Subject: Driverless sweeper for squares and parks

Hello,

We make cleaning machines for public places and sell them through dealers to councils and site managers. They can no longer staff the early rounds, so they want a small driverless street sweeper that works among pedestrians. We expect to sell 200 a year.

It should clear a strip at least 900 mm wide, right up to kerbs and walls, of dust, leaves, cigarette ends and 66 mm drink cans. It carries 60 kg of litter and damps its dust for two hours between fills. A charge must last six hours of sweeping at 4 km/h, and it should travel at 7 km/h. Our depots have 48 V, 30 A chargers with four pilot contacts.

Paths and gates limit it to 2.1 m long, 1.15 m wide and 1.4 m high. It goes from site to site on a van's tail lift, so it may weigh 400 kg empty. It must turn round in one go on a path 4 m wide. Laden, it has to climb long slopes of 4 % and short ramps of 12 %.

If it touches someone, it must stop at once and not push them along. Anyone nearby must be able to stop it, and attendants must be able to push it aside with a flat battery. They empty it without tools. Whatever wears on the road is changed on site with hand tools, the machine on its wheels. It works in rain, and people will lean on it and pull at it.

This is a middle-priced product. We cut, fold, machine, weld and coat metal ourselves, and have regular suppliers for castings, forgings, plastics of all kinds, rubber, springs, glass fibre, gears, wiring and circuit boards.

Regards,
Product manager

# The design

**What the round asks of the machine**

I open with an empty mass of 320 kg. The parts as drawn add up to about 360 kg, still to be weighed. With 60 kg of litter and 50 kg of water I size everything for 470 kg.

With 2 % rolling resistance (92 N), a 4 % slope needs 470 x 9.81 x 0.04 + 92 = 276 N, and a 12 % ramp 645 N. Six hours at a mean draw of 800 W take 4.8 kWh.

**Three wheels, to turn on a 4 m path**

Three wheels all stay on uneven paving without suspension. Four wheels with 40° of lock on the same 900 mm wheelbase would sweep a circle of 4.2 m at the bumper's corner, which is too wide. A single front wheel at 60° turns about a point 900 / tan 60° = 520 mm from the middle of the rear axle, and the corner sweeps 3.49 m.

The fork can swing 90° either way. Beyond about 68°, though, the inner rear wheel would have to run backwards while the differential still pushes it forwards. The path needs only 60°, so the controller must stay below 68°. Two wheel motors would turn the machine on the spot, but need a second driver.

**Brushes lift the litter, air only holds the dust**

Suction alone needs a mouth that takes a can. An opening of 500 x 80 mm at 20 m/s passes 0.8 m³/s. At 1 kPa and half efficiency that is 1.6 kW, or 9.6 kWh over the shift. A roller broom does the lifting for about 170 W.

The roller is 250 mm in diameter and 500 mm long. At 515 rpm its tips run at 6.7 m/s. A free throw up the chute to sills 512 mm above the road takes √(2 x 9.81 x 0.512) = 3.2 m/s; losses on the way are to be tested. Two 430 mm side brushes bring litter in from a 1,030 mm strip. A 300 W fan draws the dust through a panel filter, and two rear discs scrub the damp road.

The throat is 80 mm high. A rubber flap ahead of it swings open for cans and shuts on dust.

**Brooms that follow the road and give way to kerbs**

Each broom lift's pin lies in a slot with 24 mm of free travel, so a broom rides over humps and its actuator can't press it into the road. The hardest lift is the roller frame. Taken as 10 kg at 200 mm, over a lever that shrinks to 71 mm at the top, it needs 10 x 9.81 x 200 / 71 = 276 N. The self-locking actuators give 750 N.

Each side arm yields 15° inward. Its spring presses with 38 N at 60 mm, which is 2.3 N m, and the brush's own torque adds to that.

**Drive, brake and steering**

| Drive | Needed | Available |
|---|---|---|
| Traction, steady | 276 N | 2 x 29 N m / 0.18 m = 322 N |
| Traction, short | 645 N | 2 x 75 / 0.18 = 833 N |
| Brake on a 12 % ramp | 553 N | 8 N m x 25 / 0.18 = 1,111 N |
| Steering at a standstill | 33 N m | 55 N m, 110 peak |

One 800 W motor drives both rear wheels through a 25:1 differential transaxle, held in saddles under the rails. For the steering I take 40 % of the laden weight on the front wheel, 1,850 N, with friction of 0.8 at a quarter of the 90 mm tyre width. A 200 W servo with a 50:1 gearbox turns the stem through a 2:1 toothed belt. The stem runs in two 30206 taper roller bearings.

One brake works through the differential, so a wheel on ice weakens drive and brake alike. Each rear wheel must get its own spring brake of at least 1.5 x 553 x 0.18 = 150 N m, so that the one that grips can stop the machine on the ramp alone. That makes the transaxle dearer. A red lever on the left rail releases the brake by cable, without power, and must then free both.

**Stopping on touch**

A contact edge along the front bar trips within 3 mm and gives 45 mm. It is as wide as the brushes, 1,030 mm; one of 924 mm would leave the outer 53 mm of each side brush to the sensors. The sensors must first slow the machine to 0.25 m/s near people. It then rolls 15 mm during 60 ms of switching and 13 mm under the brake, 31 mm in all.

Down a 12 % ramp it can gain 0.07 m/s before the brake bites, and the sum is 3 + 17 + 43 = 63 mm, more than the edge gives. Downhill on more than 2 %, which the computer's inertial unit reads, the controller therefore allows only 0.1 m/s near people. On the ramp that gives 3 + 8 + 12 = 23 mm, or 3 + 16 + 10 = 29 mm if the larger wheel brakes, with 300 / 0.18 = 1,667 N, stretch the switching to 100 ms. At 2 % and 0.25 m/s the sum is 3 + 15 + 16 = 34 mm, or 3 + 26 + 11 = 40 mm with those brakes and 100 ms. With a rear wheel on ice only 150 / 0.18 = 833 N are left, and 100 ms would take 3 + 16 + 40 = 59 mm on the ramp. The wheel brakes must therefore act within 70 ms, relay included, which gives 3 + 10 + 28 = 41 mm there and 3 + 18 + 22 = 43 mm at 2 %. Two stop buttons stand on the roof's edges.

**Frame and skin**

The main rails are 40 x 60 x 4 mm tube in S235. With the whole 4,600 N at mid-wheelbase, each takes 520 N m. That is about 55 MPa where the top wall is drilled, so a threefold shock stays under 235 MPa. Fatigue at the holes and welds has still to be worked out. Smaller tube and folded sheet carry the rest. At 200 a year, laser, saw and press brake need no hard tools.

The eleven large panels are vacuum-formed ABS, 3.5 to 3.8 mm thick, with drafted rims and generous radii. Steel sheet of 1 mm would weigh twice as much. The screws of the quarters and tail lid clamp on 8 mm steel sleeves or spigots in 11 mm holes, so the ABS floats 1.5 mm each way as it warms.

Small covers are injection moulded, with their main walls drafted by 1° or more. The lidar pods are polycarbonate that passes infrared, on investment-cast stalks whose cable channel is open below. Hoppers and tank are rotationally moulded in HDPE, 4 mm thick.

**Emptying and filling**

One 60 kg bin would need a hoist. Two bins stand in a drawer on bought slides; pulled out 620 mm, they lift clear of the tail by their grab bars. A sprung plunger latches the drawer. Full of wet grit, each bin weighs about 33 kg and needs two people.

Between outlet and filler the tank holds 522 x 417 x 180 mm, or 39 litres. Two nozzles use 0.3 l/min.

**Power and wiring**

Two bought 48 V, 55 Ah modules hold 5.6 kWh; 90 % of that lasts 6.3 h at 800 W. With every motor at its rating they would last under 2 h.

Drivers and computer are sealed units. The control board sits in a gasketed box with its cables below. Cables run inside or inboard of the rails at the rear wheels, 35 mm or more from the tyres. The 18 mm holes under the stalks pass the lidars' plugs.

**Building and servicing it**

The welded chassis takes the steering first, then tunnel, roller, rear discs, axle, bumper and side brushes. The upper frame comes with tank, filter and electronics fitted. Batteries, roof, nose, tail, drawer and flanks follow.

A worn roller slides out to the right once the sill, idler arm and port cover are unscrewed. The batteries leave sideways behind the left front quarter.

**Check against the brief**

| Target | Verdict |
|---|---|
| Strip of 900 mm | Met: 1,030 mm |
| Up to kerbs and walls | Met at kerbs that pass under the front edge, 183 mm above the road. To be tested at walls, which the edge meets as soon as the brushes do. If that stops the sweep, the brushes must reach further out there, guarded and within 1.15 m. Brushes reach 33 mm past the rear pods; one pressed in further lets a pod touch a tall wall |
| Dust, leaves, butts, cans | To be tested: the fan must lift the hopper's inner flap by 50°, which leaves 67 mm for a 66 mm can; if it lifts less, the mouth must be taller |
| 60 kg of litter | Met for wet grit if it spreads evenly, which is to be tested: 43 litres lie below the sills, so 1.4 kg/l. Leaves fill the bins far sooner |
| Two hours of damping | Met: 2.2 h |
| Six hours at 4 km/h | Not shown: 6.3 h by estimate, with new cells; to be tested with the wheel brakes. 5.04 kWh / 6 h = 840 W, so their coils may add 40 W at most. Cells aged to 80 % last only 5.0 h and call for larger modules |
| 7 km/h | Met: 8 km/h |
| Depot charger | Met: 48 V, 30 A socket with four pilot contacts. Whether the charging voltage suits LiFePO4 has to be asked |
| 2.1 x 1.15 x 1.4 m | Met: 1.89 x 1.03 x 1.27 m |
| 400 kg empty | About 360 kg by estimate; to be weighed with the wheel brakes and added edges |
| Turn on a 4 m path | Met: 3.49 m |
| Slopes of 4 % and 12 % | Met with the brushes raised, as tabled; sweeping uphill to be tested |
| Stop on touch | Met ahead, over the brushes' full width, once the sensors have slowed it, with the lower speed on ramps. That slowing is unproven: without it, a stop from 4 km/h takes 3 + 67 + 261 = 331 mm, so lidars and computer must be shown reliable enough, or a safety scanner added. Missed with a rear wheel on ice, until each has its own brake that acts within 70 ms. Missed behind and at the flanks, where only sensors guard: the tail and the flanks, out to the pods, need edges of their own |
| Stop by hand | Met from either side: two buttons, 1.18 m up and 0.2 m in. From ahead they are 1.1 m away, from behind 0.8 m; nose and tail need buttons if people can't reach |
| Push aside without power | Release met for the one brake drawn, to be tried with two; pushing effort to be tested, 92 N plus gear drag on the level. How the front wheel turns against its dead servo must be worked out |
| Emptying without tools | Met, by two people when heavy |
| Wear parts changed on its wheels | Met for the roller; to be tried for the disc brushes, flaps and seals. Missed for tyres, which need a jack; the buyer must say if that will do |
| Rain; leaning and pulling | To be tested, after working out a pull on a pod for stalk, screws and frame |
| Middle price | Not costed |

The model below still has one brake, and no contact edges at its tail and flanks. For the wheel brakes I have to find room beside the axle, keep their coils within the 40 W, have them act within 70 ms and lead the release lever's cable to both. For the edges I have to work out how deep they must be, how they and their leads pass the drawer, the doors and the wheels, and how they reach the pods. I won't release it until the two wheel brakes and these edges are in.

design.py (build123d, millimetres) builds the pieces and their assembly, and ends with product, the parts list, where each made piece names the folder of its shop programs. Its other words: bodies: what moves as one, the first standing still; joins: how the copies of a body hold; joints: a tree, each at 0 in the pose drawn; stops: copies that meet at the end of a range; loops: pins that close a linkage; couples: gears, screws, belts and cables; rolls: how it runs on the floor; springs: their two ends; cables: drawn only; order: each copy with the way it comes from, and how far; show: about six seconds of the product at work; along: threaded on before the wire is fixed; carries: the load of its use; yearly: how many are made in a year; spec: the ratings, loads, sizes and flows of such a product; drives: what moves each axis; tools: tool points with their payload. Part 1 of 5:

FILE: design.py
"""Driverless three-wheel street sweeper. The nose points to -y, its left is +x, the rear axle lies at y = 0."""
import math
from contextlib import contextmanager
from functools import cache

from build123d import *


# ---- Skin. An outline is a list of corners (u, v) or (u, v, radius).
WALL, NOSE_WALL = 3.5, 3.8  # vacuum-formed ABS, as it comes off the tool
GAP = 3  # between panels
RIDGE_R, VALLEY_R = 9, 2.5
DRAFT = math.tan(math.radians(1))  # of injection mouldings
HALF = 360  # half width of the black centre skin
CROWN = 28
NOSE_Y, TAIL_Y = -1105, 349
CHIN_Z, SKIRT_Z = 368, 131
BROW, RIDGE, NAPE, BACK = (NOSE_Y, 1066, 290), (-560, 1142, 3000), (305, 1134, 210), (TAIL_Y, 720, 2000)
PROFILE = [(-1000, 320), (TAIL_Y, 320), BACK, NAPE, RIDGE, BROW, (NOSE_Y, 425, 15)]
NOSE_SEAM, TAIL_SEAM, QUARTER_SEAM = -800, 80, -430
SIDE_X, SIDE_ROUND, FACE_X = HALF + 1, 32, 406  # the quarters: rim, its radius, flat face
FRONT_QUARTER = [(-1050, CHIN_Z, 50), (-250, CHIN_Z, 50), (-250, 1139, 50), RIDGE, BROW, (NOSE_Y, 423, 50)]
REAR_QUARTER = [(-560, SKIRT_Z, 50), (TAIL_Y, SKIRT_Z, 90), BACK, NAPE, (-560, RIDGE[1], 50)]
FRONT_BAND, REAR_BAND = (40, 40, 70, 70, 90, 70), (40, 110, 110, 65, 40)  # slope from rim to face, edge by edge
ARCH = [(197, 0), (197, 260, 170), (72, 385, 170), (-300, 385), (-300, 0)]
DOOR_X, DOOR_DEPTH, DOOR_ROUND = 420, 35, 20
DOOR = [(-637, SKIRT_Z, 35), (-210, SKIRT_Z, 35), (-202, 255, 200), (-112, 378, 60), (-112, 1117, 40), (-745, 1097, 40), (-745, 382, 80), (-655, 262, 120)]
FIELD_DEPTH, FIELD_TILT = 22, 4.8  # the doors' two sunken fields run out upward and downward
UPPER_FIELD_Z, LOWER_FIELD_Z = 781, 618
UPPER_FIELD = [(-626, 0, 20), (-224, 0, 20), (-200, 290, 20), (-684, 290, 20)]
LOWER_FIELD = [(-676, -290, 20), (-200, -290, 20), (-226, 0, 20), (-626, 0, 20)]
KICK = [(-596, 164, 18), (-274, 164, 18), (-264, 246, 18), (-596, 246, 18)]
LOCKS = [(-704, 928), (-704, 464)]
BARREL, BARREL_FLATS, BACKING_T = 19, 16, 2  # double-D barrel of cam locks and key switch; steel plates behind the skin
SCREW_X = 387  # floor of the quarters' screw recesses
FRONT_SCREWS, REAR_SCREWS = [(-1025, 904), (-1050, 513), (-795, 985)], [(255, 1005), (292, 650), (180, 358), (-60, 1060)]
FRONT_SONAR, REAR_SONAR, SIDE_CAMERA = (402, -1050, 445), (408, 302, 450), (409, -900, 993)
PORT, PORT_RECESS, KEY_SWITCH = (398, -850, 824), (110, 112, 8, (0, -9)), (FACE_X - 0.2, -850, 897)  # charging socket and main switch, on the left only
PORT_STUDS = [(x, z) for x in (-38, 38) for z in (-30, 30)]
LAMP_X, LAMP_Y, LAMP_Z = 261, -1104, 563
PLATE_W, PLATE_H, PLATE_T, PLATE_Y = 225, 63, 1.5, -1129
PLATE_SCREWS = [(-101, 20), (101, 20)]
NOSE_SONAR = (0, -1129, 473)
HATCH_W, HATCH_H, HATCH_Z, HATCH_Y = 204, 180, 769, -1120
NOTCH_W, NOTCH_Z = 132, 420
DISPLAY_Y, DISPLAY_Z, DISPLAY_W, DISPLAY_H = -1066, 1062, 394, 74
VISOR = [(-220, -43, 10), (220, -43, 10), (214, 45, 50), (-214, 45, 50)]
SLOT_Y, SLOT_Z = -915, 1124  # air slot above the display
HOUSING_Y, HOUSING_TOP, HOUSING_SEAT, HOUSING_TILT = -612, 1204, 1163, 4
HOUSING_SCREWS = [(x, y) for x in (-60, 60) for y in (-50, 80)]
HOUSING_CABLES, CAMERA_SEAT = [(-16, 0), (16, 0)], (0, -87, 15)
STALKS = [(277, -722, 1144, -66), (285, -25, 1156, 64)]  # foot and heading of the left stalks
STALK_BOLTS = [(x, y) for x in (-17, 14) for y in (-22, 22)]
POD_DROPS, STALK_EYE, SEAT_T = (0, 0, 26, 26), 85, 4  # the rear pods sit lower; height of the lidar's lead and sheet of the seats
BEACON = (-196, -430, 1167)
STOP_BUTTON = (316, -375, 1140)
LID_HALF, LID_Z, BAND_Y, BAND_Z, TAIL_FOOT = 272, 785, 346, 643, 350
LID_SCREW = (250, 346, 808)
REAR_CAMERA = (0, 372, 882)
REAR_PANEL, REAR_PANEL_AT, REAR_PANEL_TILT = (380, 96), (0, 312, 1025), 27
PANEL_TAPE, TAPE_PITCH = (370, 19, 0.6), 70  # two strips of foam tape let the ABS lid grow under the aluminium panel
TAIL_LAMP_X, TAIL_LAMPS = 320, [(333, 857), (341, 778), (346, 699)]
HOPPER_DOOR_Y, HOPPER_DOOR_DEPTH, HOPPER_DOOR_HALF, HOPPER_DOOR_Z = 370, 26, 283, (170, 640)
HOPPER_SCREWS, FINGER_GAP, TAIL_STEP = [(-225, 392), (225, 392)], 20, 12
BLOCK_X, BLOCK_Z = 158, 274
REAR_PLATE_Z = 520
SONAR_BODY, CAMERA_BODY, TAIL_LAMP_BODY, PORT_BODY = 16, 24, 26, 50
LAMP_PCD, BEACON_PCD, STALK_CABLE = 90, 34, (12, 0)
HATCH_SCREWS = [(x, z) for x in (-82, 82) for z in (-55, 55)]
BEACON_RISE = (-40, 0, 66)
POD_X, POD_W, POD_Z, POD_SEAT, POD_SCREW = 292, 118, (34, 120), (98, 104), 42  # along the stalk, from its foot
POD_SEAM = -10  # between hood and neck, from the pod's middle
STALK_ROWS = [(-8, 15, 0, 15), (40, 20, 2, 27), (110, 19, 24, 54), (180, 20, 52, 86), (225, 21, 69, 101), (252, 20, 74, 102)]  # x, half width, underside, top
BLOWER, BLOWER_DIP, BLOWER_D, BLOWER_LENGTHS, BLOWER_PAD = (-83, -1148, 364), 22, (80, 38), (178, 372), 47
BLOWER_SCREWS, BLOWER_BOLT_X = (45, 100), 30
BUMPER_Y, BUMPER_Z, BUMPER_TUBE, BUMPER_X, BUMPER_POST_Y = -1396, 195, (24, 3), 128, -1030
BUMPER_MIDDLE, BUMPER_END, BUMPER_SWEEP, BUMPER_BEND = 480, 241, 14, 100  # the contact edge covers the side brushes' full width
EDGE_DEPTH = 60  # of the contact edge on the bar; it opens within 3 mm and gives 45 mm
SWITCH_SPIGOT, SWITCH_SCREW = (25, 44), 34  # a bumper switch's square spigot, loose in the arm's bore; its screw, from the arm's end

# ---- Running gear
REAR_TYRE, FRONT_TYRE, TYRE_W, TRACK, WHEELBASE = 360, 300, 90, 740, 900
REAR_RIM, FRONT_RIM, WHEEL_PCD = 205, 180, 100
AXLE_Z, FRONT_AXLE_Z, STEER_Y = REAR_TYRE / 2, FRONT_TYRE / 2, -WHEELBASE
AXLE_BOSS, SADDLE_BOLT_Y, SADDLE_DROP = 50, 42, 42
TRACTION_MOTOR, BRAKE_X = (-110, 22), (190, 245)  # from the axle
RELEASE, RELEASE_PITCH, RELEASE_SWING = (260, 295), 64, 40  # the brake's hand lever, on the left rail beside the hopper door
FORK_HALF, STEM_Z, CROWN_T = 55, 330, 12
CONE_LOW, CUP_HIGH, TAPER_T, PULLEY_SEAT, STEM_PIN, STEM_TOP = 17, 90, 17.25, 119, 127, 187  # above the crown
CONE_SEATS, STEM_SEAL, STEM_SEAL_Z = (30.01, 29.98), (72, 60, 8), 5.5  # for 30206: k6 below, g6 above; the lower cone passes through the seal
STEER_PCD, STEER_BELT_Z, BRIDGE_Z, BRIDGE_BOLT_X = 100, 482, 504, (-20, 140)
STEER_BELT, ROLLER_BELT = (8, 30, 44, 22), (5, 25, 64, 22)  # pitch, width, teeth of both pulleys
BRIDGE_X, SCREEN_SCREWS = (-70, 176), [(15, -60), (15, 60)]
SERVO_X, SERVO_PILOT, SERVO_PCD, MOTOR_PCD, ENCODER_PCD = 120.7, 80, 100, 70, 44  # centres for a 512-8M belt
SERVO_PLATE_X, SERVO_CLAMPS, BELT_TAKE_UP = (34, 170), [(62, 32), (62, -32), (100, -64), (156, -64)], 6  # the servo's plate slides on the bridge
JACK = (18, -42, 14)  # face of the lug for the belt's jack screw, on the bridge

# ---- Frames
RIVET_NUTS = {5: (7, 4, 10), 6: (9, 5, 12), 8: (11, 5.5, 14.5)}  # by thread: hole, neck, length as set
NUT_HOLE = {d: sizes[0] for d, sizes in RIVET_NUTS.items()}
LIMITER, PANEL_HOLE, SCREW_RECESS = 8, 11, 17  # steel takes the panel screws' preload, not the ABS, which floats 1.5 each way
ROOF_LIMITER, ROOF_HOLE, CABLE_HOLE = 12, 15.5, 18  # the cable holes pass an M12 plug
BEND_R = {2: 2.5, 3: 3.5, 4: 5, 5: 6}  # inner radius by thickness
RAIL, TUBE, POST, ARM_TUBE = (40, 60, 4), (40, 40, 4), (25, 25, 2), (30, 30, 2)
CHANNEL, FOOT_ANGLE = (30, 38, 4), (50, 50, 4)
RAIL_X, RAIL_Y, RAIL_LOW, RAIL_TOP = 290, (-770, 310), 270, 330
FRONT_RAIL_Y, FRONT_LOW, FRONT_TOP, DECK_T = (-1060, -550), 390, 430, 10
CROSS_Y, RISER_Y, FRONT_CROSS_Y = (-190, 40, 290), (-740, -600), (-1040, -820)
POST_Y, FOOT_T, FOOT_BOLT, POST_TOP, LONGERON_Y = (-640, -172, 215), 6, 32, 1065, -790
RIB_X, RIB_T = RAIL_X + POST[0] / 2, 3
STAND_OFF = SCREW_X - WALL - RIB_X - RIB_T
CHIN_SCREW = (RAIL_X + TUBE[0] / 2 + STAND_OFF + WALL, -1040, 401)  # under the front sonar; its stand-off stands on the front rail
BRACKET_REACH, BOND = 50, 0.1  # from the side profile to a skin bracket's screw; glue line
NOSE_BRACKETS, TAIL_BRACKETS = (470, 770), (420, 920)
LID_DECK_Z, SHELF_Z, TOP_SHELF_Z = 636, 663, 955
HINGE, HINGE_Z, LOCK_GRIP, CAM_REACH, CAM_LAP = (DOOR_X - DOOR_ROUND, DOOR[4][0] - DOOR_ROUND), (450, 1000), 25, 45, 15
DOOR_SWING, STAY_PIVOT, STAY_PIN, STAY_Z = 100, (394, -370), (315, -330), POST_TOP - 6

# ---- Brushes
BRUSH_X, BRUSH_Y, BRUSH_D, DISC_D, DISC_Z, MOUNT_Z = 300, -1020, 430, 190, (100, 108), 173
REAR_BRUSH_X, REAR_BRUSH_Y, REAR_BRUSH_D, REAR_DISC_D = 160, 120, 310, 130
GEARMOTOR, GEARMOTOR_PCD, HUB_PCD, HUB_TOP, HUB_KEYWAY = (100, 87), 86, 80, 142, (6, 11.8)
LIFT, YIELD_Y, SPRING_Y, ARM_Z, WEB_Z, CHEEK = (270, -740, 175), -810, -870, 152, 200, 55
CHEEK_DROP, YIELD_STRAP = 43, (132, 40, 6)  # the lift arm's cheeks end so far under its pivot; the strap across them
SPRING = {"wire": 1.8, "outer": 18, "active_coils": 8, "free_length": 54, "fitted_length": CHEEK - ARM_TUBE[0] / 2}
NOZZLE, SPRAY_DIP = (-14, -260), 30  # a flat fan that lands 100 ahead of the bristles
SIDE_LIFT, ROLLER_LIFT, REAR_LIFT, YIELD = (-4, 15), (-10.5, 17), (-4, 15), 15  # degrees; the lifts go below 0 for wear and dips, the roller by 35 mm
CLEVIS_REACH, SIDE_ACTUATOR_X, ROLLER_ACTUATOR_X, FLAP_ACTUATOR_X = 28, 238, -200, -30
ACTUATOR_SHUT, FLAP_ACTUATOR_SHUT = 155, 175  # from pin to pin
LUG_T, LUG_GAP = 3, 22.5  # a pair of lugs, welded on a spacer, leaves its pin 1.5 mm of end play on a shoulder of 30
FLOAT, FLOAT_FOOT, FLOAT_SLOT, REAR_FLOAT = 24, 13, 6.4, (30, 37.5)  # a lift pin's free travel; its slot's height and width; height and slant of the rear slot
CARRIER_PIVOT, SWING_X = (290, 205), 266
LUG_X = {1: 272.3, -1: -275.3}  # the left lugs locate the roller frame and the rear carrier; the right ones leave 3 mm either way
ROLLER, ROLLER_D, ROLLER_HALF, ROLLER_PIN_X = (-400, 125), 250, 250, 245
ROLLER_PIVOT, ROLLER_MOTOR, TORSION = (-600, 235), (-611, 165), (-680, 130)  # the motor's centres suit a 650-5M belt
ROLLER_MOTOR_L = 200
ROLLER_PCD, ROLLER_SHOULDER, ROLLER_BELT_X, PULLEY_PIN_X = 71, 259, 301.5, 324
GUARD_R, GUARD_DEPTH, GUARD_WALL, GUARD_SCREWS = (58, 46), 69, 2.5, [(-520, 213), (-594, 100), (-330, 125)]  # over the roller belt
IDLER_X, IDLER_SCREWS = SWING_X + 5, [(-635, 125), (-560, 115), (-565, 175)]  # the right arm comes off for a new broom
TUNNEL_HALF, TUNNEL_Y, TUNNEL_FOOT_Y, MOUTH_Y, MOUTH_Z, MOUTH_HALF = 254, (-535, -247), (-480, -330), -251, (512, 592), 98
THROAT_Y, THROAT_Z, CHEEK_Y, CHEEK_Z = -555, (80, 116, 134), -587, 45  # a can passes under the throat's edge; front and lower edge of the tunnel's sides
FLAP_HINGE, FLAP_WEB, FRONT_FLAP_Z, FLAP_CRANK, FLAP_LIFT = (-576, 102), 11, 84, 32, (0, 90)  # the front flap hangs on a web behind its hinge and swings up ahead
SIDE_SEAL_Y, SIDE_SEAL_Z, SIDE_SEAL_L, SIDE_SEAL_HOLES = -416, 57, 336, (-130, -70, 70, 130)
PORT_R, COVER_TOP, COVER_SCREWS = ROLLER_D / 2 + 3, 265, [(-542, 85), (-518, 248), (-275, 248), (-260, 95)]  # the broom's way out
SILL_X, SILL_Y, STRIP_L, STRIP_HOLES, STRIP_Z, FLAP_Z = 362, -455, 410, (-180, -60, 60, 180), 103, 80  # the left skirt mirrors the right one
SILL_BOLTS, SILL_BOLT_Z = (-160, 0, 160), 310

# ---- Hopper, air, water and electrics
HOPPER_X, HOPPER_HALF, HOPPER_Y, HOPPER_TOP, ROTO_WALL = 124, 118, (-238, 334), 626, 4  # two open bins side by side; the deck is their lid
DRAWER_AT, DRAWER_HALF, DRAWER_Y, DRAWER_H, DRAWER_TRAVEL, OVERTRAVEL = (0, 310, 335), 252, (-545, 54.5), 110, 620, 3  # the slides stop 3 mm past the latch
DRAWER_BAR, DRAWER_BARS, GROOVES = (20, 20, 2), (-490, -220), (22, 34)  # the front bar locates a hopper; the other has room for the moulding's scatter
SLIDE, SLIDE_AT, CARRIER_SCREWS, DRAWER_SCREWS = (19, 70, 590), (-255, 68), (-260, -80, 60, 110), (-250, -80, 80, 250)
SLIDE_PLAY, SHIMS = 0.5, 2  # side allowance in each slide; packs of 0 to 4 mm behind each rail set it in the frame as welded
SLIDE_ROOM = SLIDE[0] + SLIDE_PLAY
HANDLE_Y, HANDLE_Z, HANDLE_D, HANDLE_WASHER = (-90, 186), 598, 20, 1.6
HANDLE_HALF = HOPPER_HALF - ROTO_WALL - HANDLE_WASHER
MOUTH_FLAP_Z, MOUTH_FLAP_T, MOUTH_FLAP_SCREWS = 607, 0.5, [(x, 0) for x in (-96, 0, 96)]
BALL_SEAT = 46.99  # press seat for a 6204
SEAL_W, SEAL_T, RUBBER_T = 10, 15, 4
HOLDER_T, HOLDER_LIP, HOPPER_SEAL_H = 1.5, (1, 5), 13  # the strip brush under the deck wipes the hopper's rim by 2 mm
HOLDER_SCREWS = [(0, -216), (0, 312), *((x, y) for x in (-96, 96) for y in (-145, 187))]
LATCH, LATCH_PULL, DRAWER_SWITCH_X, SWITCH_GAP = (90, 330, 280), 8, 210, 5  # the switch sees the drawer up to 8 mm away
STRAP_PAD, PAD_SQUEEZED, STRAP_GROOVE = (400, 26, 6), 4, 10
FILTER, FILTER_Y, FILTER_POSTS, FAN_X, FAN_PCD, SHAKER = (420, 300, 80), 22, (464, 240), -50, 264, (175, 22)
DUCT_HALF, DUCT_Y, DUCT_Z, DUCT_LIP = 126, (172, 359), (728, 812), LID_Z + 1  # the fan blows down through the slot under the tail lid
TANK_HALF, TANK_Y, TANK_Z, STRAP_Y, STRAP_BOLT_X = 265, (-620, -195), (666, 926), (-520, -300), 288
FILLER, OUTLET = (-410, 880), (-410, 700)
FILLER_BOSS, OUTLET_BOSS, BOSS_H = (33.2, 40, 54), (16.7, 22, 32), 14  # thread, pilot and flange of the spin-welded G1 and G3/8 sockets
BATTERY, BATTERY_Y, BATTERY_STRAP_Y, BATTERY_WAY, RIB_FOOT_Y = (520, 116, 230), (-738, -618), (-775, -575), (-802, -674), -930
BOX, BOX_AT, BOX_FLANGE, BOX_FEET, ENTRY, ENTRY_Z = (330, 170, 72), (-RIB_X, -406, 905), 22, (394, 140), (306, 40, 8), 38
BOX_LID_SCREWS = [(x, y) for x in (-150, 0, 150) for y in (-98, 98)]
BOARD, BOARD_HOLES, BOARD_AT = (180, 120, 1.6), [(8, 24), *((x, y) for x in (-85, 85) for y in (-55, 55))], (-70, 0)
BOARD_POSTS = [(BOARD_AT[0] + x, BOARD_AT[1] + y) for x, y in BOARD_HOLES]
LIFT_OUTPUTS = ("right lift", "roller lift", "rear lift", "left lift")
SWITCHED_OUTPUTS = ("headlamps", "left tail", "right tail", "beacon", "pump", "valve", "shaker")
BOARD_SOCKETS = {**{name: (25 * k - 68, -50) for k, name in enumerate(LIFT_OUTPUTS)}, **{name: (22 * k - 70, 50) for k, name in enumerate(SWITCHED_OUTPUTS)}, "supply": (68, -50), "can": (80, 12), "stop": (80, -10)}
BOARD_LEADS = {**dict.fromkeys(LIFT_OUTPUTS, (31, 6)), **dict.fromkeys(SWITCHED_OUTPUTS, (50, 5)), "supply": (38, 8), "can": (50, 4)}  # height in the cable entry, diameter
LEADS = {**{name: (BOARD_AT[0] + BOARD_SOCKETS[name][0], *lead) for name, lead in BOARD_LEADS.items()}, "relay supply": (55, 26, 6), "left bumper": (67, 26, 5), "right bumper": (67, 38, 5),
         "first contactor": (55, 38, 5), "second contactor": (43, 38, 5), "left stop": (43, 50, 5), "right stop": (55, 50, 5), "brake": (79, 26, 6), "torque off": (79, 38, 5),
         "pilot": (79, 50, 5), "interlocks": (31, 38, 5), "reset": (31, 50, 5), "ethernet": (135, 26, 5), "antenna": (115, 26, 5), "router supply": (125, 34, 4)}
PANEL_Y, PANEL_SCREWS = POST_Y[0] - POST[0] / 2, (700, 1020)
EAR = 10  # from a bought case's end to its screw
CASES = {"Traction driver": (180, 120, 55), "Servo driver": (140, 80, 40), "Brush driver": (140, 80, 36), "Computer": (220, 140, 70), "Contactor": (60, 70, 62),
         "Fuse block": (120, 100, 50), "Lift converter": (100, 74, 39), "Logic converter": (100, 74, 39), "Sensor converter": (74, 74, 32), "Blade fuse block": (90, 70, 38), "Charge contactor": (60, 60, 55),
         "Safety relay": (90, 68, 60), "Router": (90, 60, 40), "Water pump": (150, 60, 62), "Water valve": (50, 40, 55), "Shaker": (70, 50, 50)}
ON_PANEL = [("Traction driver", 150, 750), ("Servo driver", -170, 720), ("Servo driver", -170, 825), ("Brush driver", 150, 885), ("Brush driver", 150, 990), ("Computer", -135, 965)]
ON_SHELF = [("Fuse block", 190, -560), ("Fuse block", 190, -445), ("Contactor", 20, -560), ("Contactor", 20, -445), ("Lift converter", -160, -470), ("Logic converter", -160, -570),
            ("Blade fuse block", 190, -330), ("Blade fuse block", 190, -230), ("Charge contactor", -10, -270), ("Sensor converter", -160, -270)]
IN_BOX = [("Safety relay", 55, 0, 90), ("Router", 125, 0, 90)]
ON_DECK = [("Water pump", -120, 264), ("Water valve", 60, 264)]


# ---- Features that many pieces share. They work on the open BuildPart.
CUT = Mode.SUBTRACT
SIDES = (1, -1)
UP, DOWN, LEFT, RIGHT, AHEAD, BEHIND = (0, 0, 1), (0, 0, -1), (1, 0, 0), (-1, 0, 0), (0, -1, 0), (0, 1, 0)


def level(z):
    return Plane.XY.offset(z)


def side(x):
    """Sketch plane (y, z) at x, facing +x."""
    return Plane.YZ.offset(x)


def front(y):
    """Sketch plane (x, z) at y, facing -y."""
    return Plane.XZ.offset(-y)


def facing(at, way, across=None):
    """The plane through a point that faces one way; its own x lies level."""
    return Plane(at, x_dir=across or (LEFT if abs(Vector(way).normalized().Z) > 0.99 else Vector(UP).cross(Vector(way))), z_dir=way)


def rect(u0, u1, v0, v1, r=0):
    return [(u0, v0, r), (u1, v0, r), (u1, v1, r), (u0, v1, r)]


def centred(w, h, r=0, at=(0, 0)):
    return rect(at[0] - w / 2, at[0] + w / 2, at[1] - h / 2, at[1] + h / 2, r)


def ring(d, count, start=0, at=(0, 0)):
    turns = [math.radians(start + 360 * k / count) for k in range(count)]
    return [(at[0] + d / 2 * math.cos(t), at[1] + d / 2 * math.sin(t)) for t in turns]


def grid(w, h, at=(0, 0)):
    return [c[:2] for c in centred(w, h, at=at)]


def inset(corners, by, least=3):
    """An anticlockwise outline with its edges moved inward, all alike or each by its own amount."""
    by = by if isinstance(by, (list, tuple)) else [by] * len(corners)
    points, out = [Vector(*c[:2]) for c in corners], []
    for k, (p, corner) in enumerate(zip(points, corners)):
        a, b = (p - points[k - 1]).normalized(), (points[(k + 1) % len(points)] - p).normalized()
        turn = a.cross(b).Z
        q = p + (b * by[k - 1] - a * by[k]) / turn
        r = corner[2] if len(corner) > 2 else 0
        out.append((q.X, q.Y, r and max(r - math.copysign(1, turn) * (by[k - 1] + by[k]) / 2, least)))
    return out


def outline(corners):
    """The face inside a polygon whose corners are rounded."""
    points, marks, edges = [Vector(*c[:2]) for c in corners], [], []
    for k, (p, corner) in enumerate(zip(points, corners)):
        r = corner[2] if len(corner) > 2 else 0
        a, b = (points[k - 1] - p).normalized(), (points[(k + 1) % len(points)] - p).normalized()
        half = math.radians(a.get_angle(b)) / 2
        marks.append([p + a * r / math.tan(half), p + (a + b).normalized() * (r / math.sin(half) - r), p + b * r / math.tan(half)] if r else [p])
    for mark, following in zip(marks, marks[1:] + marks[:1]):
        if len(mark) == 3:
            edges.append(Edge.make_three_point_arc(*mark))
        if (following[0] - mark[-1]).length > 1e-6:
            edges.append(Edge.make_line(mark[-1], following[0]))
    return Face(Wire(edges))


def disc(d, at=(0, 0)):
    return Face(Wire.make_circle(d / 2, Plane((*at, 0))))


def double_d(play, r=0):
    """The section of a lock's barrel, or with play its cut-out."""
    face = (disc(BARREL + play) & outline(centred(BARREL_FLATS + play, 2 * BARREL))).face()
    return face.fillet_2d(r, face.vertices()) if r else face


def pad(plane, sketch, amount, mode=Mode.ADD):
    """Extrudes an outline or a face from a plane."""
    extrude(plane * (outline(sketch) if isinstance(sketch, list) else sketch), amount, dir=plane.z_dir, mode=mode)


def bosses(plane, points, d, amount, mode=Mode.ADD):
    extrude([plane * disc(d, p) for p in points], amount, dir=plane.z_dir, mode=mode)


def holes(plane, points, d, depth):
    bosses(plane, points, d, depth, CUT)


def spin(profile, mode=Mode.ADD):
    """Revolves an outline (radius, z) about z."""
    revolve(Plane.XZ * outline(profile), Axis.Z, mode=mode)


def folded(path, t, r=None):
    """The section of sheet t thick that lies to the left of a path, bent to the inner radius r."""
    r, points, near, far = r or BEND_R[t], [Vector(*p) for p in path], [], []
    ways = [(b - a).normalized() for a, b in zip(points, points[1:])]
    for p, a, b in zip(points, ways[:1] + ways, ways + ways[-1:]):
        turn, q = a.cross(b).Z, p + Vector(UP).cross(a + b) * t / (1 + a.dot(b))
        near.append((p.X, p.Y, 0 if abs(turn) < 1e-9 else r + t * (turn > 0)))
        far.append((q.X, q.Y, 0 if abs(turn) < 1e-9 else r + t * (turn < 0)))
    return near + far[::-1]


def box_tube(plane, section, length):
    w, h, wall = section
    pad(plane, centred(w, h, 1.5 * wall), length)
    pad(plane, centred(w - 2 * wall, h - 2 * wall, 0.5 * wall), length, CUT)


def mound(plane, top, depth, flare, wall=0):
    """A drafted body whose flat top lies on a plane; each side spreads by flare a millimetre of depth. wall shrinks it all round."""
    def section(z):
        if not isinstance(top, list):
            return disc(top - 2 * (wall * math.hypot(1, flare) - flare * z))
        flares = flare if isinstance(flare, tuple) else [flare] * len(top)
        return outline(inset(top, [wall * math.hypot(1, f) - f * z for f in flares]))
    return Solid.make_loft([(plane.offset(-z) * section(z)).outer_wire() for z in (wall, depth)], ruled=True)


def relief(form, field, plane, mode, radii):
    """Adds a field to a form, or takes it away. radii round the field's flat and its seam with the form."""
    before = form.part
    if radii[0]:
        field = field.fillet(radii[0], [e for e in field.edges() if abs(plane.to_local_coords(e @ 0.5).Z) < WALL + 1])
    add(field, mode=mode, clean=False)
    if radii[1]:
        add(form.part.solid().fillet(radii[1], new_edges(before, field, combined=form.part)), mode=Mode.REPLACE, clean=False)


def swell(form, plane, top, depth, flare, wall, radii=(RIDGE_R, VALLEY_R)):
    """A raised field in a formed panel."""
    relief(form, mound(plane, top, depth, flare, wall), plane, Mode.ADD, [r and r + s * wall for r, s in zip(radii, (-1, 1))])


def dent(form, plane, floor, depth, flare, wall, radii=(VALLEY_R, RIDGE_R)):
    """A sunken field, with its floor on the plane."""
    relief(form, mound(plane, floor, depth, flare, -wall).mirror(plane), plane, CUT, [r and r + s * wall for r, s in zip(radii, (1, -1))])


def cushion(plane, corners, height, radius, wall, band=None, rise=0):
    """A panel with a drafted, rolled rim that starts below the plane; band slopes on from the rim to a face that lies higher by rise."""
    r, draft = radius - wall, math.radians(5)
    roll = [(radius - r * math.cos(t), height - radius + r * math.sin(t)) for t in (math.radians(5 + 13 * k) for k in range(7))]
    foot = (roll[0][0] - (roll[0][1] + 10) * math.tan(draft), -10)
    wire = lambda by, z: (plane.offset(z) * outline(inset(corners, by, 8))).outer_wire()
    lofts = [Solid.make_loft([wire(*foot), wire(*roll[0])], ruled=True), Solid.make_loft([wire(*s) for s in roll])]
    if band:
        lofts.append(Solid.make_loft([wire(*roll[-1]), wire([roll[-1][0] + b for b in band], roll[-1][1] + rise)], ruled=True))
    faces = [body.faces().sort_by(Axis(plane.origin, plane.z_dir)) for body in lofts]
    return Solid(Shell([faces[0][0], *(f for some in faces for f in some[1:-1]), faces[-1][-1]])).fix()


def trim(cuts):
    """Routed edges and windows: (plane, face, depth), each cut from its plane inward."""
    add([Solid.extrude(plane * face, -plane.z_dir * depth) for plane, face, depth in cuts], mode=CUT, clean=False)


def block(x0, x1, y0, y1, z0, z1):
    return Solid.make_box(x1 - x0, y1 - y0, z1 - z0, Plane((x0, y0, z0)))


# ---- Formed panels. Each has a form (its outside, or with a wall its inside, which is the tool) and its routed cuts.
ABOVE, BEFORE, ASTERN, BESIDE = level(1250), front(-1200), facing((0, 450, 0), BEHIND), side(450)
HOUSING_PLANE = Plane(Location((0, HOUSING_Y, HOUSING_SEAT), (HOUSING_TILT, 0, 0)))
REAR_PANEL_PLANE = facing(REAR_PANEL_AT, Vector(BEHIND).rotate(Axis.X, REAR_PANEL_TILT))
STALK_PLACES = [Location((s * x, y, z), (0, 0, heading if s > 0 else 180 - heading)) for x, y, z, heading in STALKS for s in SIDES]
NOSE_TILT, TAIL_TILT, LID_TILT = -18.5, 19, 37  # of their forming beds, about x
ROLL_DROP = 1 - math.sin(math.radians(83))  # a rolled rim ends this share of its radius short of a quarter turn


@cache
def hull(wall):
    """The side profile, crowned across the machine."""
    stations = (-HALF - 20, 0, HALF + 20)
    return Solid.make_loft([(side(x) * outline(inset(PROFILE, wall - CROWN * (1 - (x / HALF) ** 2)))).outer_wire() for x in stations])


def shell(form, room, cuts, wall=WALL):
    add(form(0) & room, clean=False)
    add(form(wall), mode=CUT, clean=False)
    trim(cuts)


def bedded(piece, tilt):
    """A panel as it lies on its forming bed."""
    with BuildPart() as laid:
        add(piece, rotation=(-tilt, 0, 0), clean=False)
    return laid.part


@cache
def nose_form(wall):
    with BuildPart() as form:
        add(hull(wall))
        swell(form, facing((0, DISPLAY_Y, DISPLAY_Z), AHEAD), VISOR, 200, (0.7, 0.1, 0.02, 0.1), wall)
        swell(form, facing((0, SLOT_Y, SLOT_Z), AHEAD), rect(-80, 80, -20, 12, 10), 100, (0.7, 0.2, -0.1, 0.2), wall, (7, VALLEY_R))
        for s in SIDES:
            dent(form, facing((s * LAMP_X, LAMP_Y, LAMP_Z), AHEAD), 117, 40, 0.55, wall)
        dent(form, facing((0, HATCH_Y, HATCH_Z), AHEAD), centred(HATCH_W - 12, HATCH_H - 12, 5), 30, 0.6, wall)
        dent(form, facing((0, PLATE_Y, LAMP_Z), AHEAD), centred(PLATE_W + 3, PLATE_H + 3, 7), 20, 1, wall)
        dent(form, facing(NOSE_SONAR, AHEAD), centred(52, 25, 11), 20, 1, wall)
    return form.part


def nose_cuts():
    chin = [(-400, 280), (400, 280), (400, CHIN_Z), (NOTCH_W / 2, CHIN_Z), (NOTCH_W / 2, NOTCH_Z, 10), (-NOTCH_W / 2, NOTCH_Z, 10), (-NOTCH_W / 2, CHIN_Z), (-400, CHIN_Z)]
    windows = [outline(chin), outline(centred(DISPLAY_W - 16, DISPLAY_H - 16, 28, (0, DISPLAY_Z))), outline(centred(140, 130, 10, (0, HATCH_Z))), disc(SONAR_BODY + 0.5, (0, NOSE_SONAR[2]))]
    for s in SIDES:
        windows += [disc(71, (s * LAMP_X, LAMP_Z)), *(disc(4.5, p) for p in ring(LAMP_PCD, 2, 90, (s * LAMP_X, LAMP_Z)))]
    windows += [disc(4.5, (x, HATCH_Z + z)) for x, z in HATCH_SCREWS] + [disc(4.5, (x, LAMP_Z + z)) for x, z in PLATE_SCREWS]
    return [*((BEFORE, w, 300) for w in windows), (front(SLOT_Y - 3), outline(centred(130, 7, 3.2, (0, SLOT_Z + 1))), 8),
            (ABOVE, outline(rect(-400, 400, NOSE_SEAM, -600)), 1000)]


def make_nose():
    with BuildPart() as nose:
        shell(nose_form, block(-HALF, HALF, -1200, NOSE_SEAM + 20, CHIN_Z - 20, 1250), nose_cuts(), NOSE_WALL)
    return bedded(nose.part, NOSE_TILT)


@cache
def roof_form(wall):
    with BuildPart() as form:
        add(hull(wall))
        swell(form, HOUSING_PLANE, centred(222, 300, 24), 30, 1, wall)
        swell(form, Plane(HOUSING_PLANE.location * Pos(*CAMERA_SEAT)), centred(96, 28, 10), 22, 0.8, wall, (6, VALLEY_R))  # lifts the camera to its window
        for place in STALK_PLACES:
            swell(form, Plane(place), centred(80, 74, 18), 30, 0.8, wall)
        swell(form, facing(BEACON, UP), 64, 25, 1, wall)
        for s in SIDES:
            dent(form, facing((s * STOP_BUTTON[0], *STOP_BUTTON[1:]), UP), 42, 30, 1, wall)
    return form.part


def roof_cuts():
    on = lambda place, p: tuple((place * Pos(*p)).position)[:2]
    windows = [outline(rect(-400, 400, -900, NOSE_SEAM + GAP)), outline(rect(-400, 400, TAIL_SEAM, 200)), disc(12, BEACON[:2])]
    windows += [disc(CABLE_HOLE, on(HOUSING_PLANE.location, p)) for p in HOUSING_CABLES]
    windows += [disc(5, on(HOUSING_PLANE.location, p)) for p in HOUSING_SCREWS] + [disc(5, p) for p in ring(BEACON_PCD, 2, 90, BEACON[:2])]
    windows += [disc(24, (s * STOP_BUTTON[0], STOP_BUTTON[1])) for s in SIDES]
    for place in STALK_PLACES:
        windows += [disc(CABLE_HOLE + 3, on(place, STALK_CABLE)), *(disc(ROOF_HOLE, on(place, p)) for p in STALK_BOLTS)]
    return [(ABOVE, w, 250) for w in windows]


def make_roof():
    with BuildPart() as roof:
        shell(roof_form, block(-HALF, HALF, NOSE_SEAM - 20, TAIL_SEAM + 20, 1050, 1250), roof_cuts())
    return roof.part


@cache
def tail_form(wall):
    with BuildPart() as form:
        add(hull(wall))
        dent(form, facing((0, BAND_Y, 0), BEHIND), rect(10 - LID_HALF, LID_HALF - 10, BAND_Z - 40, LID_Z + 30, 10), 50, 1, wall)
        for s in SIDES:
            add(mound(facing((s * 360, TAIL_Y - 30, 0), AHEAD), rect(-62, 62, 200, BAND_Z - 43), 60, (0, 0.2, 1, 0.2), -wall) - Pos(0, -TAIL_STEP) * hull(wall), mode=CUT, clean=False)  # set back beside the door
            for y, z in TAIL_LAMPS:
                dent(form, facing((s * TAIL_LAMP_X, y, z), BEHIND), 52, 16, 0.6, wall)
    return form.part


def tail_cuts():
    a, b = LID_HALF + GAP, HOPPER_DOOR_HALF + FINGER_GAP
    below = [(-400, 280), (400, 280), (400, TAIL_FOOT), (b, TAIL_FOOT), (b, BAND_Z, 8), (-b, BAND_Z, 8), (-b, TAIL_FOOT), (-400, TAIL_FOOT)]
    return [*((ASTERN, disc(TAIL_LAMP_BODY + 0.5, (s * TAIL_LAMP_X, z)), 200) for s in SIDES for _, z in TAIL_LAMPS),
            (ASTERN, outline(below), 250), (ASTERN, outline(rect(-a, a, LID_Z - GAP, 1090, 8)), 420),
            (ABOVE, outline([(-400, 0), (400, 0), (400, TAIL_SEAM + GAP), (a, TAIL_SEAM + GAP), (a, 300, 8), (-a, 300, 8), (-a, TAIL_SEAM + GAP), (-400, TAIL_SEAM + GAP)]), 260)]


def make_tail():
    with BuildPart() as tail:
        shell(tail_form, block(-HALF, HALF, TAIL_SEAM - 20, 450, TAIL_FOOT - 20, 1250), tail_cuts())
    return bedded(tail.part, TAIL_TILT)


@cache
def tail_lid_form(wall):
    with BuildPart() as form:
        add(hull(wall))
        dent(form, REAR_PANEL_PLANE, centred(REAR_PANEL[0] + 6, REAR_PANEL[1] + 6, 8), 40, 0.6, wall)
        swell(form, facing(REAR_CAMERA, BEHIND), centred(150, 48, 22), 30, (0.9, 0.4, 0.2, 0.4), wall)
        for s in SIDES:
            dent(form, facing((s * LID_SCREW[0], *LID_SCREW[1:]), BEHIND), SCREW_RECESS, 16, 0.9, wall)
    return form.part


def tail_lid_cuts():
    windows = [outline(rect(-400, 400, 700, LID_Z)), disc(CAMERA_BODY + 0.5, (0, REAR_CAMERA[2])), *(disc(PANEL_HOLE, (s * LID_SCREW[0], LID_SCREW[2])) for s in SIDES)]
    return [*((ASTERN, w, 200) for w in windows), (ABOVE, outline(rect(-400, 400, 0, TAIL_SEAM + GAP)), 200)]


def make_tail_lid():
    with BuildPart() as lid:
        shell(tail_lid_form, block(-LID_HALF, LID_HALF, TAIL_SEAM - 20, 450, LID_Z - 20, 1250), tail_lid_cuts())
    return bedded(lid.part, LID_TILT)


def quarter_form(form, corners, band, screws, sonar, wall):
    add(cushion(side(SIDE_X), corners, SIDE_ROUND, SIDE_ROUND, wall, band, FACE_X - SIDE_X - SIDE_ROUND))
    swell(form, facing(sonar, LEFT), centred(28, 60, 13), 24, 0.45, wall)
    for y, z in screws:
        dent(form, facing((SCREW_X, y, z), LEFT), SCREW_RECESS, 30, 0.6, wall)


def quarter_cuts(beyond, screws, sonar):
    return [outline(beyond), outline(inset(DOOR, -GAP)), disc(SONAR_BODY + 0.5, sonar[1:]), *(disc(PANEL_HOLE, p) for p in screws)]


@cache
def front_quarter_form(wall, port=True):
    with BuildPart() as form:
        quarter_form(form, FRONT_QUARTER, FRONT_BAND, FRONT_SCREWS, FRONT_SONAR, wall)
        dent(form, facing(CHIN_SCREW, LEFT), SCREW_RECESS, 20, 0.8, wall, (VALLEY_R, 0))
        swell(form, facing(SIDE_CAMERA, LEFT), centred(44, 48, 14), 16, 1.2, wall, (RIDGE_R, 0))
        if port:
            dent(form, facing(PORT, LEFT), centred(*PORT_RECESS), 20, 0.7, wall)
    return form.part


def front_quarter_cuts(port=True):
    windows = quarter_cuts(rect(QUARTER_SEAM - GAP / 2, -200, 300, 1200), [*FRONT_SCREWS, CHIN_SCREW[1:]], FRONT_SONAR) + [disc(CAMERA_BODY + 0.5, SIDE_CAMERA[1:])]
    if port:
        windows += [disc(PORT_BODY + 0.5, PORT[1:]), *(disc(4.5, (PORT[1] + y, PORT[2] + z)) for y, z in PORT_STUDS), Location(KEY_SWITCH[1:], 90) * double_d(0.6, 3.5)]
    return [(BESIDE, w, 120) for w in windows]


def front_quarter(port):
    with BuildPart() as quarter:
        shell(lambda wall: front_quarter_form(wall, port), block(SIDE_X, 450, -1200, QUARTER_SEAM + 20, 300, 1200), front_quarter_cuts(port))
    return quarter.part


def mirrored(piece):
    with BuildPart() as other:
        mirror(piece, Plane.YZ)
    return other.part


def make_left_front_quarter():
    return front_quarter(port=True)


def make_right_front_quarter():
    return mirrored(front_quarter(port=False))


@cache
def rear_quarter_form(wall):
    with BuildPart() as form:
        quarter_form(form, REAR_QUARTER, REAR_BAND, REAR_SCREWS, REAR_SONAR, wall)
        dent(form, side(FACE_X - 22), inset(ARCH, 10), 30, 1, wall, (0, 0))
    return form.part


def rear_quarter_cuts():
    beyond = [(-600, 50), (-250, 50), (-250, 900, 10), (QUARTER_SEAM + GAP / 2, 900), (QUARTER_SEAM + GAP / 2, 1200), (-600, 1200)]
    return [(BESIDE, w, 120) for w in quarter_cuts(beyond, REAR_SCREWS, REAR_SONAR) + [outline(ARCH)]]


@cache
def make_left_rear_quarter():
    with BuildPart() as quarter:
        shell(rear_quarter_form, block(SIDE_X, 450, QUARTER_SEAM - 20, 400, 100, 1200), rear_quarter_cuts())
    return quarter.part


def make_right_rear_quarter():
    return mirrored(make_left_rear_quarter())


@cache
def door_form(wall):
    with BuildPart() as form:
        add(cushion(side(DOOR_X - DOOR_DEPTH), DOOR, DOOR_DEPTH + ROLL_DROP * (DOOR_ROUND - wall), DOOR_ROUND, wall))
        for z, field, way, flare in ((UPPER_FIELD_Z, UPPER_FIELD, 1, (2, 1, 1, 1)), (LOWER_FIELD_Z, LOWER_FIELD, -1, (1, 1, 2, 1))):
            dent(form, facing((DOOR_X - FIELD_DEPTH, 0, z), (1, 0, -way * math.tan(math.radians(FIELD_TILT)))), field, 30, flare, wall, (VALLEY_R, 0))
        dent(form, side(DOOR_X - 7), KICK, 12, 1, wall)
    return form.part


def door_cuts():
    return [(BESIDE, Pos(*p) * double_d(0.6, 3.5), 45) for p in LOCKS]


@cache
def make_left_door():
    with BuildPart() as door:
        shell(door_form, block(DOOR_X - DOOR_DEPTH, 450, -800, 0, 100, 1200), door_cuts())
    return door.part


def make_right_door():
    return mirrored(make_left_door())


@cache
def hopper_door_form(wall):
    with BuildPart() as form:
        rim = facing((0, HOPPER_DOOR_Y - HOPPER_DOOR_DEPTH, 0), BEHIND)
        add(cushion(rim, rect(-HOPPER_DOOR_HALF, HOPPER_DOOR_HALF, *HOPPER_DOOR_Z, 20), HOPPER_DOOR_DEPTH + ROLL_DROP * (12 - wall), 12, wall))
    return form.part


REAR_PLATE_SCREWS = [(x, REAR_PLATE_Z + z) for x, z in PLATE_SCREWS]


def hopper_door_cuts():
    return [(ASTERN, disc(d, p), 100) for d, points in ((PANEL_HOLE, HOPPER_SCREWS), (5, REAR_PLATE_SCREWS)) for p in points]


def make_hopper_door():
    with BuildPart() as door:
        shell(hopper_door_form, block(-300, 300, HOPPER_DOOR_Y - HOPPER_DOOR_DEPTH, 400, 100, 700), hopper_door_cuts())
    return door.part


# ---- Fittings of the skin
def flat(plane, corners, t, drilled=(), windows=()):
    """A laser-cut plate with holes (diameter, places) and windows."""
    with BuildPart() as plate:
        pad(plane, corners, t)
        for window in windows:
            pad(plane, window, t, CUT)
        for d, points in drilled:
            holes(plane, points, d, t)
    return plate.part


def stadium(w, h, at=(0, 0)):
    return centred(w, h, min(w, h) / 2, at)


def make_plate():
    return flat(Plane.XY, centred(PLATE_W, PLATE_H, 6), PLATE_T, [(4.5, PLATE_SCREWS)])


def make_rear_panel():
    return flat(Plane.XY, centred(*REAR_PANEL, 6), PLATE_T)


def make_display_window():
    return flat(Plane.XY, stadium(DISPLAY_W, DISPLAY_H), 3)


def make_camera_window():
    return flat(Plane.XY, stadium(146, 44), 3)


def screw_bosses(plane, points, height, within):
    """Drafted bosses that stand on a plane and run into a moulding's wall."""
    for p in points:
        add(mound(Plane(plane.from_local_coords((*p, 0)), z_dir=-plane.z_dir), 8.4, height, DRAFT) & within)


def make_hatch():
    recess = facing((0, HATCH_Y, HATCH_Z), AHEAD)
    with BuildPart() as hatch:
        add(mound(recess.offset(20), centred(HATCH_W - 5, HATCH_H - 8, 8), 20, DRAFT) & hull(0))
        add(hull(3), mode=CUT)
        screw_bosses(recess, HATCH_SCREWS, 20, hull(2))
        add(mound(recess.offset(8), centred(2 * HATCH_W, 1.2), 12, 0.1).mirror(recess.offset(8)) - hull(1), mode=CUT)  # score across the middle
        holes(recess, HATCH_SCREWS, 3.4, 9.6)
    return hatch.part


HOUSING_CROWN = HOUSING_PLANE.location.inverse() * Pos(0, HOUSING_Y, HOUSING_TOP)  # level, over a rim that follows the roof
HOUSING_BROW = HOUSING_CROWN * facing((0, -93 - 24, -24), (0, -1, 1)).location


def housing_form(wall):
    return mound(Plane(HOUSING_CROWN), rect(-89, 89, -93, 112, 14), 60 + wall, (1, 0.35, 1, 0.35), wall)


def make_roof_housing():
    with BuildPart() as housing:
        add(housing_form(0))
        add(housing_form(3), mode=CUT)
        split(bisect_by=Plane.XY)
        screw_bosses(Plane.XY, HOUSING_SCREWS, 60, housing_form(2))
        for p in HOUSING_SCREWS:
            add(Solid.make_cone(2.05, 1.5, 60, Plane((*p, 0))) & housing_form(3), mode=CUT)
        dent(housing, Plane.XY, centred(131, 21, 9, (0, HOUSING_BROW.position.Y)), 50, DRAFT, 0, (0, 0))
    return housing.part


def make_beacon_arm():
    dx, _, dz = BEACON_RISE
    with BuildPart() as arm:
        loft([level(z) * disc(d, (x, 0)) for x, z, d in ((0, 0, 54), (-1, 5, 53), (0.42 * dx, 0.36 * dz, 50), (0.85 * dx, 0.7 * dz, 58), (dx, dz, 62))])
        loft([level(z) * disc(12, (x, 0)) for x, z in ((0, 0), (0, 8), (dx, dz - 18), (dx, dz - 10))], ruled=True, mode=CUT)  # cable way
        holes(level(dz), [(dx, 0)], 30.2, -10)
        holes(Plane.XY, ring(BEACON_PCD, 2, 90), 3.4, 11)
    return arm.part


@cache
def stalk_rows(drop):
    root, neck = STALK_ROWS[1][0], STALK_ROWS[-1][0]
    return [(x, half, *(z - drop * max(x - root, 0) / (neck - root) for z in heights)) for x, half, *heights in STALK_ROWS]


def stalk_body(wall, drop):
    """The stalk's arm, lofted through ellipses, or the cable channel inside it."""
    return Solid.make_loft([Wire([Edge.make_ellipse(top - low + 9 - wall, half - wall, Plane((x, 0, low - 9), x_dir=DOWN, z_dir=LEFT))]) for x, half, low, top in stalk_rows(drop)])


@cache
def stalk_underside(drop):
    """All that lies under the stalk: the parting of its mould."""
    (*rows, end), seat = stalk_rows(drop), POD_SEAT[0] - drop
    with BuildPart() as under:
        with BuildSketch(Plane.XZ):
            with BuildLine():
                Spline((30, 0), *[(x, low) for x, _, low, _ in rows[2:]], (end[0] - 8, end[2]), tangents=((1, 0), (1, 0)))
                Polyline((end[0] - 8, end[2]), (end[0] + 6, end[2]), (end[0] + 6, seat), (400, seat), (400, -80), (-100, -80), (-100, 0), (30, 0))
            make_face()
        extrude(amount=120, both=True)
    return under.part


def stalk_blank(drop):
    neck = STALK_ROWS[-1][0]
    head = [(neck - 6, -23), (neck + 7, -23), (POD_X - 16, -50, 8), (POD_X + 16, -50, 8), (POD_X + 38, -22, 8)]
    with BuildPart() as blank:
        add(stalk_body(0, drop))
        pad(Plane.XY, rect(-34, 28, -31, 31, 14), 11)  # foot
        pad(level(60 - drop), rect(neck - 6, neck + 6, -23, 23), POD_SEAT[0] - 60)
        add(stalk_underside(drop), mode=CUT)
        pad(level(POD_SEAT[0] - drop), head + [(c[0], -c[1], *c[2:]) for c in head[::-1]], POD_SEAT[1] - POD_SEAT[0])
    return blank.part


def stalk_channel(drop):
    """Open below from the foot to the lidar, so that the lead is laid in with its plug on."""
    neck = STALK_ROWS[-1][0]
    notch = mound(facing((neck - 2, 0, STALK_EYE + 5 - drop), UP), centred(20, 9), 30, 0.05)
    return (stalk_body(5, drop) & block(3, neck - 7, -50, 50, -80, 150)) + notch

def drilled_stalk(drop):
    with BuildPart() as stalk:
        add(stalk_blank(drop))
        add(stalk_channel(drop), mode=CUT)
        holes(Plane.XY, STALK_BOLTS, 6.6, 11)
        holes(level(POD_SEAT[0] - drop), ring(2 * POD_SCREW, 2, 90, (POD_X, 0)) + ring(48, 2, 0, (POD_X, 0)), 4.5, 6)
    return stalk.part


def make_front_stalk():
    return drilled_stalk(POD_DROPS[0])


def make_rear_stalk():
    return drilled_stalk(POD_DROPS[-1])


def cap(top, face, depth, flare, edge, wall):
    """A drafted cap with a rounded top edge, or with a wall its inside."""
    body = mound(level(top), face, depth, flare, wall)
    return body.fillet(edge - wall, body.edges().group_by(Axis.Z)[-1])


def pod_form(wall):
    return cap(POD_Z[1], centred(POD_W - 2, POD_W - 2, 31), POD_Z[1] - POD_Z[0], DRAFT, 7, wall)


def pod_seam():
    """The groove over the pod; it widens toward the top, so that it draws."""
    return mound(facing((POD_SEAM, 0, POD_Z[0] - 1), DOWN), centred(1, 2 * POD_W), POD_Z[1], 0.6 * DRAFT) - pod_form(0.6)


def make_pod_shell():
    """Black polycarbonate that passes infrared: the lidar looks out level through its skirt."""
    low = POD_Z[0]
    with BuildPart() as pod:
        add(pod_form(0))
        add(pod_form(2.5), mode=CUT)
        screw_bosses(level(POD_SEAT[1]), ring(2 * POD_SCREW, 2, 90), 20, pod_form(1))
        pad(front(POD_W), [(-POD_W, low), (-12, low), (-40, low + 28, 10), (-POD_W, low + 28)], 2 * POD_W, CUT)  # shallower toward the stalk
        pad(side(-POD_W), [(-26, low), (26, low), (24, POD_SEAT[1] + 1, 12), (-24, POD_SEAT[1] + 1, 12)], POD_W / 2 + 8, CUT)
        add(pod_seam(), mode=CUT)
        holes(level(POD_SEAT[1]), ring(2 * POD_SCREW, 2, 90), 3.4, 13)
    return pod.part


def rear_block_form(wall):
    with BuildPart() as form:
        add(cap(54, centred(146, 148, 10), 54, 0.1, 5, wall))
        dent(form, level(30), rect(-4, 4, 28, 90, 3.5), 30, 0.45, wall, (0, 0))  # groove
    return form.part


def make_rear_block():
    with BuildPart() as buffer:
        add(rear_block_form(0))
        add(rear_block_form(3.5), mode=CUT)
        add(mound(facing((0, 0, 30), DOWN), centred(170, 1.6), 30, DRAFT) & rear_block_form(2))  # rib
    return buffer.part


BLOWER_PLANE = Plane(BLOWER, x_dir=Vector(UP).rotate(Axis.Y, BLOWER_DIP), z_dir=Vector(LEFT).rotate(Axis.Y, BLOWER_DIP))
BLOWER_BOLTS = [Vector(s * BLOWER_BOLT_X, FRONT_RAIL_Y[0], (FRONT_LOW + FRONT_TOP) / 2) for s in SIDES]


NOZZLE_L = BLOWER_LENGTHS[1] - BLOWER_LENGTHS[0]
NOZZLE_BORE = [(BLOWER_D[1] / 2 - 2.5, NOZZLE_L), (BLOWER_D[0] / 2 - 3.9, 10), (BLOWER_D[0] / 2 - 3.6, -14)]


def make_blower_nozzle():
    r, tip = (d / 2 for d in BLOWER_D)
    with BuildPart() as nozzle:
        spin([(r - 2.2, -14), (r - 2.05, 0), (r, 0), (r - 0.05, 3), (tip, NOZZLE_L), *NOZZLE_BORE])
    return nozzle.part


def make_blower_bracket():
    bolts = [BLOWER_PLANE.to_local_coords(p) for p in BLOWER_BOLTS]
    with BuildPart() as bracket:
        pad(level(15), folded([(BLOWER_PAD, 16), (BLOWER_PAD, bolts[0].Y), (105, bolts[0].Y)], 3), 100)
        holes(side(BLOWER_PAD), [(0, z) for z in BLOWER_SCREWS], 5.5, 3)
        holes(front(bolts[0].Y), [(p.X, p.Z) for p in bolts], 9, -3)
    return bracket.part


def skin_inside(x):
    """How far the centre skin's glue line lies outside the side profile."""
    return CROWN * (1 - (x / HALF) ** 2) - WALL - BOND


def make_skin_bracket():
    x = RIB_X + RIB_T
    with BuildPart() as bracket:
        pad(level(-15), folded([(x + 36, skin_inside(x + 36)), (x, skin_inside(x) + BOND / 2), (x, -BRACKET_REACH - 12)], 3), 30)
        holes(side(x), [(-BRACKET_REACH, 0)], 6.6, 3)
    return bracket.part


def on_profile(z, ahead):
    """The point of the side profile's nose or tail at this height, and its outward normal."""
    lean = (BACK[0] - NAPE[0]) / (NAPE[1] - BACK[1]) * (z > BACK[1])
    return (Vector(0, NOSE_Y + NOSE_WALL - WALL, z), Vector(AHEAD)) if ahead else (Vector(0, TAIL_Y - lean * (z - BACK[1]) - TAIL_STEP * (z < BAND_Z), z), Vector(0, 1, lean).normalized())


def bracket_screws(heights, ahead):
    return [tuple(p - n * BRACKET_REACH)[1:] for p, n in (on_profile(z, ahead) for z in heights)]


def make_lid_tongue():
    return flat(Plane.XY, centred(24, 56, 4), -2)


def make_lock_plate():
    """Bonded behind the skin; its double-D takes the key's torque."""
    return flat(Plane.XY, centred(26, 64, 4), -BACKING_T, windows=[double_d(0.2)])


def make_socket_plate():
    return flat(Plane.XY, centred(104, 88, 6), -BACKING_T, [(PORT_BODY + 0.5, [(0, 0)]), (4.5, PORT_STUDS)])


def make_door_leaf():
    face = DOOR_ROUND - WALL - BOND
    with BuildPart() as leaf:
        pad(front(8), folded([(-9, -1.5), (face, -1.5), (face, 45)], 3), 56)
        pad(level(-2), rect(7, 20, -5, 10), 50, CUT)  # clears the door's rolled edge
        holes(level(-1.5), [(0, 0)], 6.2, 3)
    return leaf.part


def make_stay_lug():
    face = DOOR_X - WALL - BOND - STAY_PIVOT[0]
    with BuildPart() as lug:
        pad(front(60), folded([(-10, 0), (face, 0), (face, 27)], 4), 120)
        holes(Plane.XY, [(0, 0)], 5, 4)
    return lug.part


def make_door_stay():
    """The frame's pin reaches the end of the slot before the door meets the quarter."""
    shut, wide = (((Vector(STAY_PIVOT) - Vector(HINGE)).rotate(Axis.Z, a) + Vector(HINGE) - Vector(STAY_PIN)).length for a in (0, DOOR_SWING))
    return flat(Plane.XY, rect(-10, wide + 13, -10, 10, 9), 3, [(6.2, [(0, 0)])], [rect(shut - 8, wide + 3.1, -3.2, 3.2, 3.2)])


def make_stay_plate():
    return flat(level(-3), rect(RAIL_X - 9 - STAY_PIN[0], 10, -18, 18, 4), 6, [(5, [(0, 0)])])


def make_latch_tongue():
    """A hook: its 30 degree ramp presses the plunger down, which springs up 6 mm behind the barb."""
    back, top = HOPPER_DOOR_Y - WALL - 2 - LATCH[1], DRAWER_AT[2] - LATCH[2]
    return flat(side(-4), [(-16, 21), (-4, 14), (-3, 14), (-3, 24, 2), (back, 24), (back, top), (4, top), (-16, 32, 4)], 8)


# ---- Chassis
def tube(section, length, drilled=()):
    """A box tube along z from 0, with holes (plane, places, diameter, depth)."""
    with BuildPart() as piece:
        box_tube(Plane.XY, section, length)
        for hole in drilled:
            holes(*hole)
    return piece.part


def rail(section, ends, bolts, across, d):
    """A box tube along y, drilled on top for M8 rivet nuts, and right through at the places (y, z)."""
    with BuildPart() as piece:
        box_tube(front(ends[1]), section, ends[1] - ends[0])
        holes(level(section[1] / 2), [(0, y) for y in bolts], NUT_HOLE[8], -section[2])
        holes(side(-section[0] / 2), across, d, section[0])
    return piece.part


SPAN = 2 * RAIL_X - RAIL[0]  # between the rails
BUMPER_BOLTS, BUMPER_FLANGE_T = grid(64, 45, (0, 12.5)), 8
RAIL_NUTS = [*TUNNEL_FOOT_Y, *(y + s * FOOT_BOLT for y in POST_Y[1:] for s in SIDES)]
FRONT_RAIL_NUTS = [*BATTERY_STRAP_Y, *(y + s * FOOT_BOLT for y in (POST_Y[0], RIB_FOOT_Y) for s in SIDES)]
RELEASE_PLACE = facing((RAIL_X + RAIL[0] / 2, *RELEASE), LEFT).location
SCREENS = [Location((x + s, sum(FRONT_CROSS_Y) / 2, FRONT_LOW), (0, 0, 90 - 90 * s)) for s, x in zip((-1, 1), BRIDGE_X)]


def make_main_rail():
    across = [(SILL_Y + y, SILL_BOLT_Z) for y in SILL_BOLTS] + ring(RELEASE_PITCH, 2, at=RELEASE)
    return rail(RAIL, RAIL_Y, RAIL_NUTS, [(y, z - (RAIL_LOW + RAIL_TOP) / 2) for y, z in across], NUT_HOLE[6])


def make_front_rail():
    return rail(TUBE, FRONT_RAIL_Y, FRONT_RAIL_NUTS, [(CHIN_SCREW[1], CHIN_SCREW[2] - (FRONT_LOW + FRONT_TOP) / 2)], 8.2)


def make_cross_tube():
    return tube(TUBE, SPAN, [(front(-20), [(0, 60)], 5, -4)])  # vent


def make_rear_cross_tube():
    return tube(TUBE, SPAN, [(front(-20), [(0, 60)], 5, -4), (side(-20), [(0, SPAN / 2 + DRAWER_SWITCH_X)], 18.5, 40)])  # vent; drawer switch


def make_front_cross_tube():
    with BuildPart() as piece:
        box_tube(side(-SPAN / 2), TUBE, SPAN)
        holes(level(20), [(x, 0) for x in BRIDGE_BOLT_X], NUT_HOLE[8], -4)
        holes(front(-20), [(s * BLOWER_BOLT_X, 0) for s in SIDES], NUT_HOLE[8], -4)
    return piece.part


def make_riser_beam():
    return tube(RAIL, SPAN + 2 * RAIL[0])
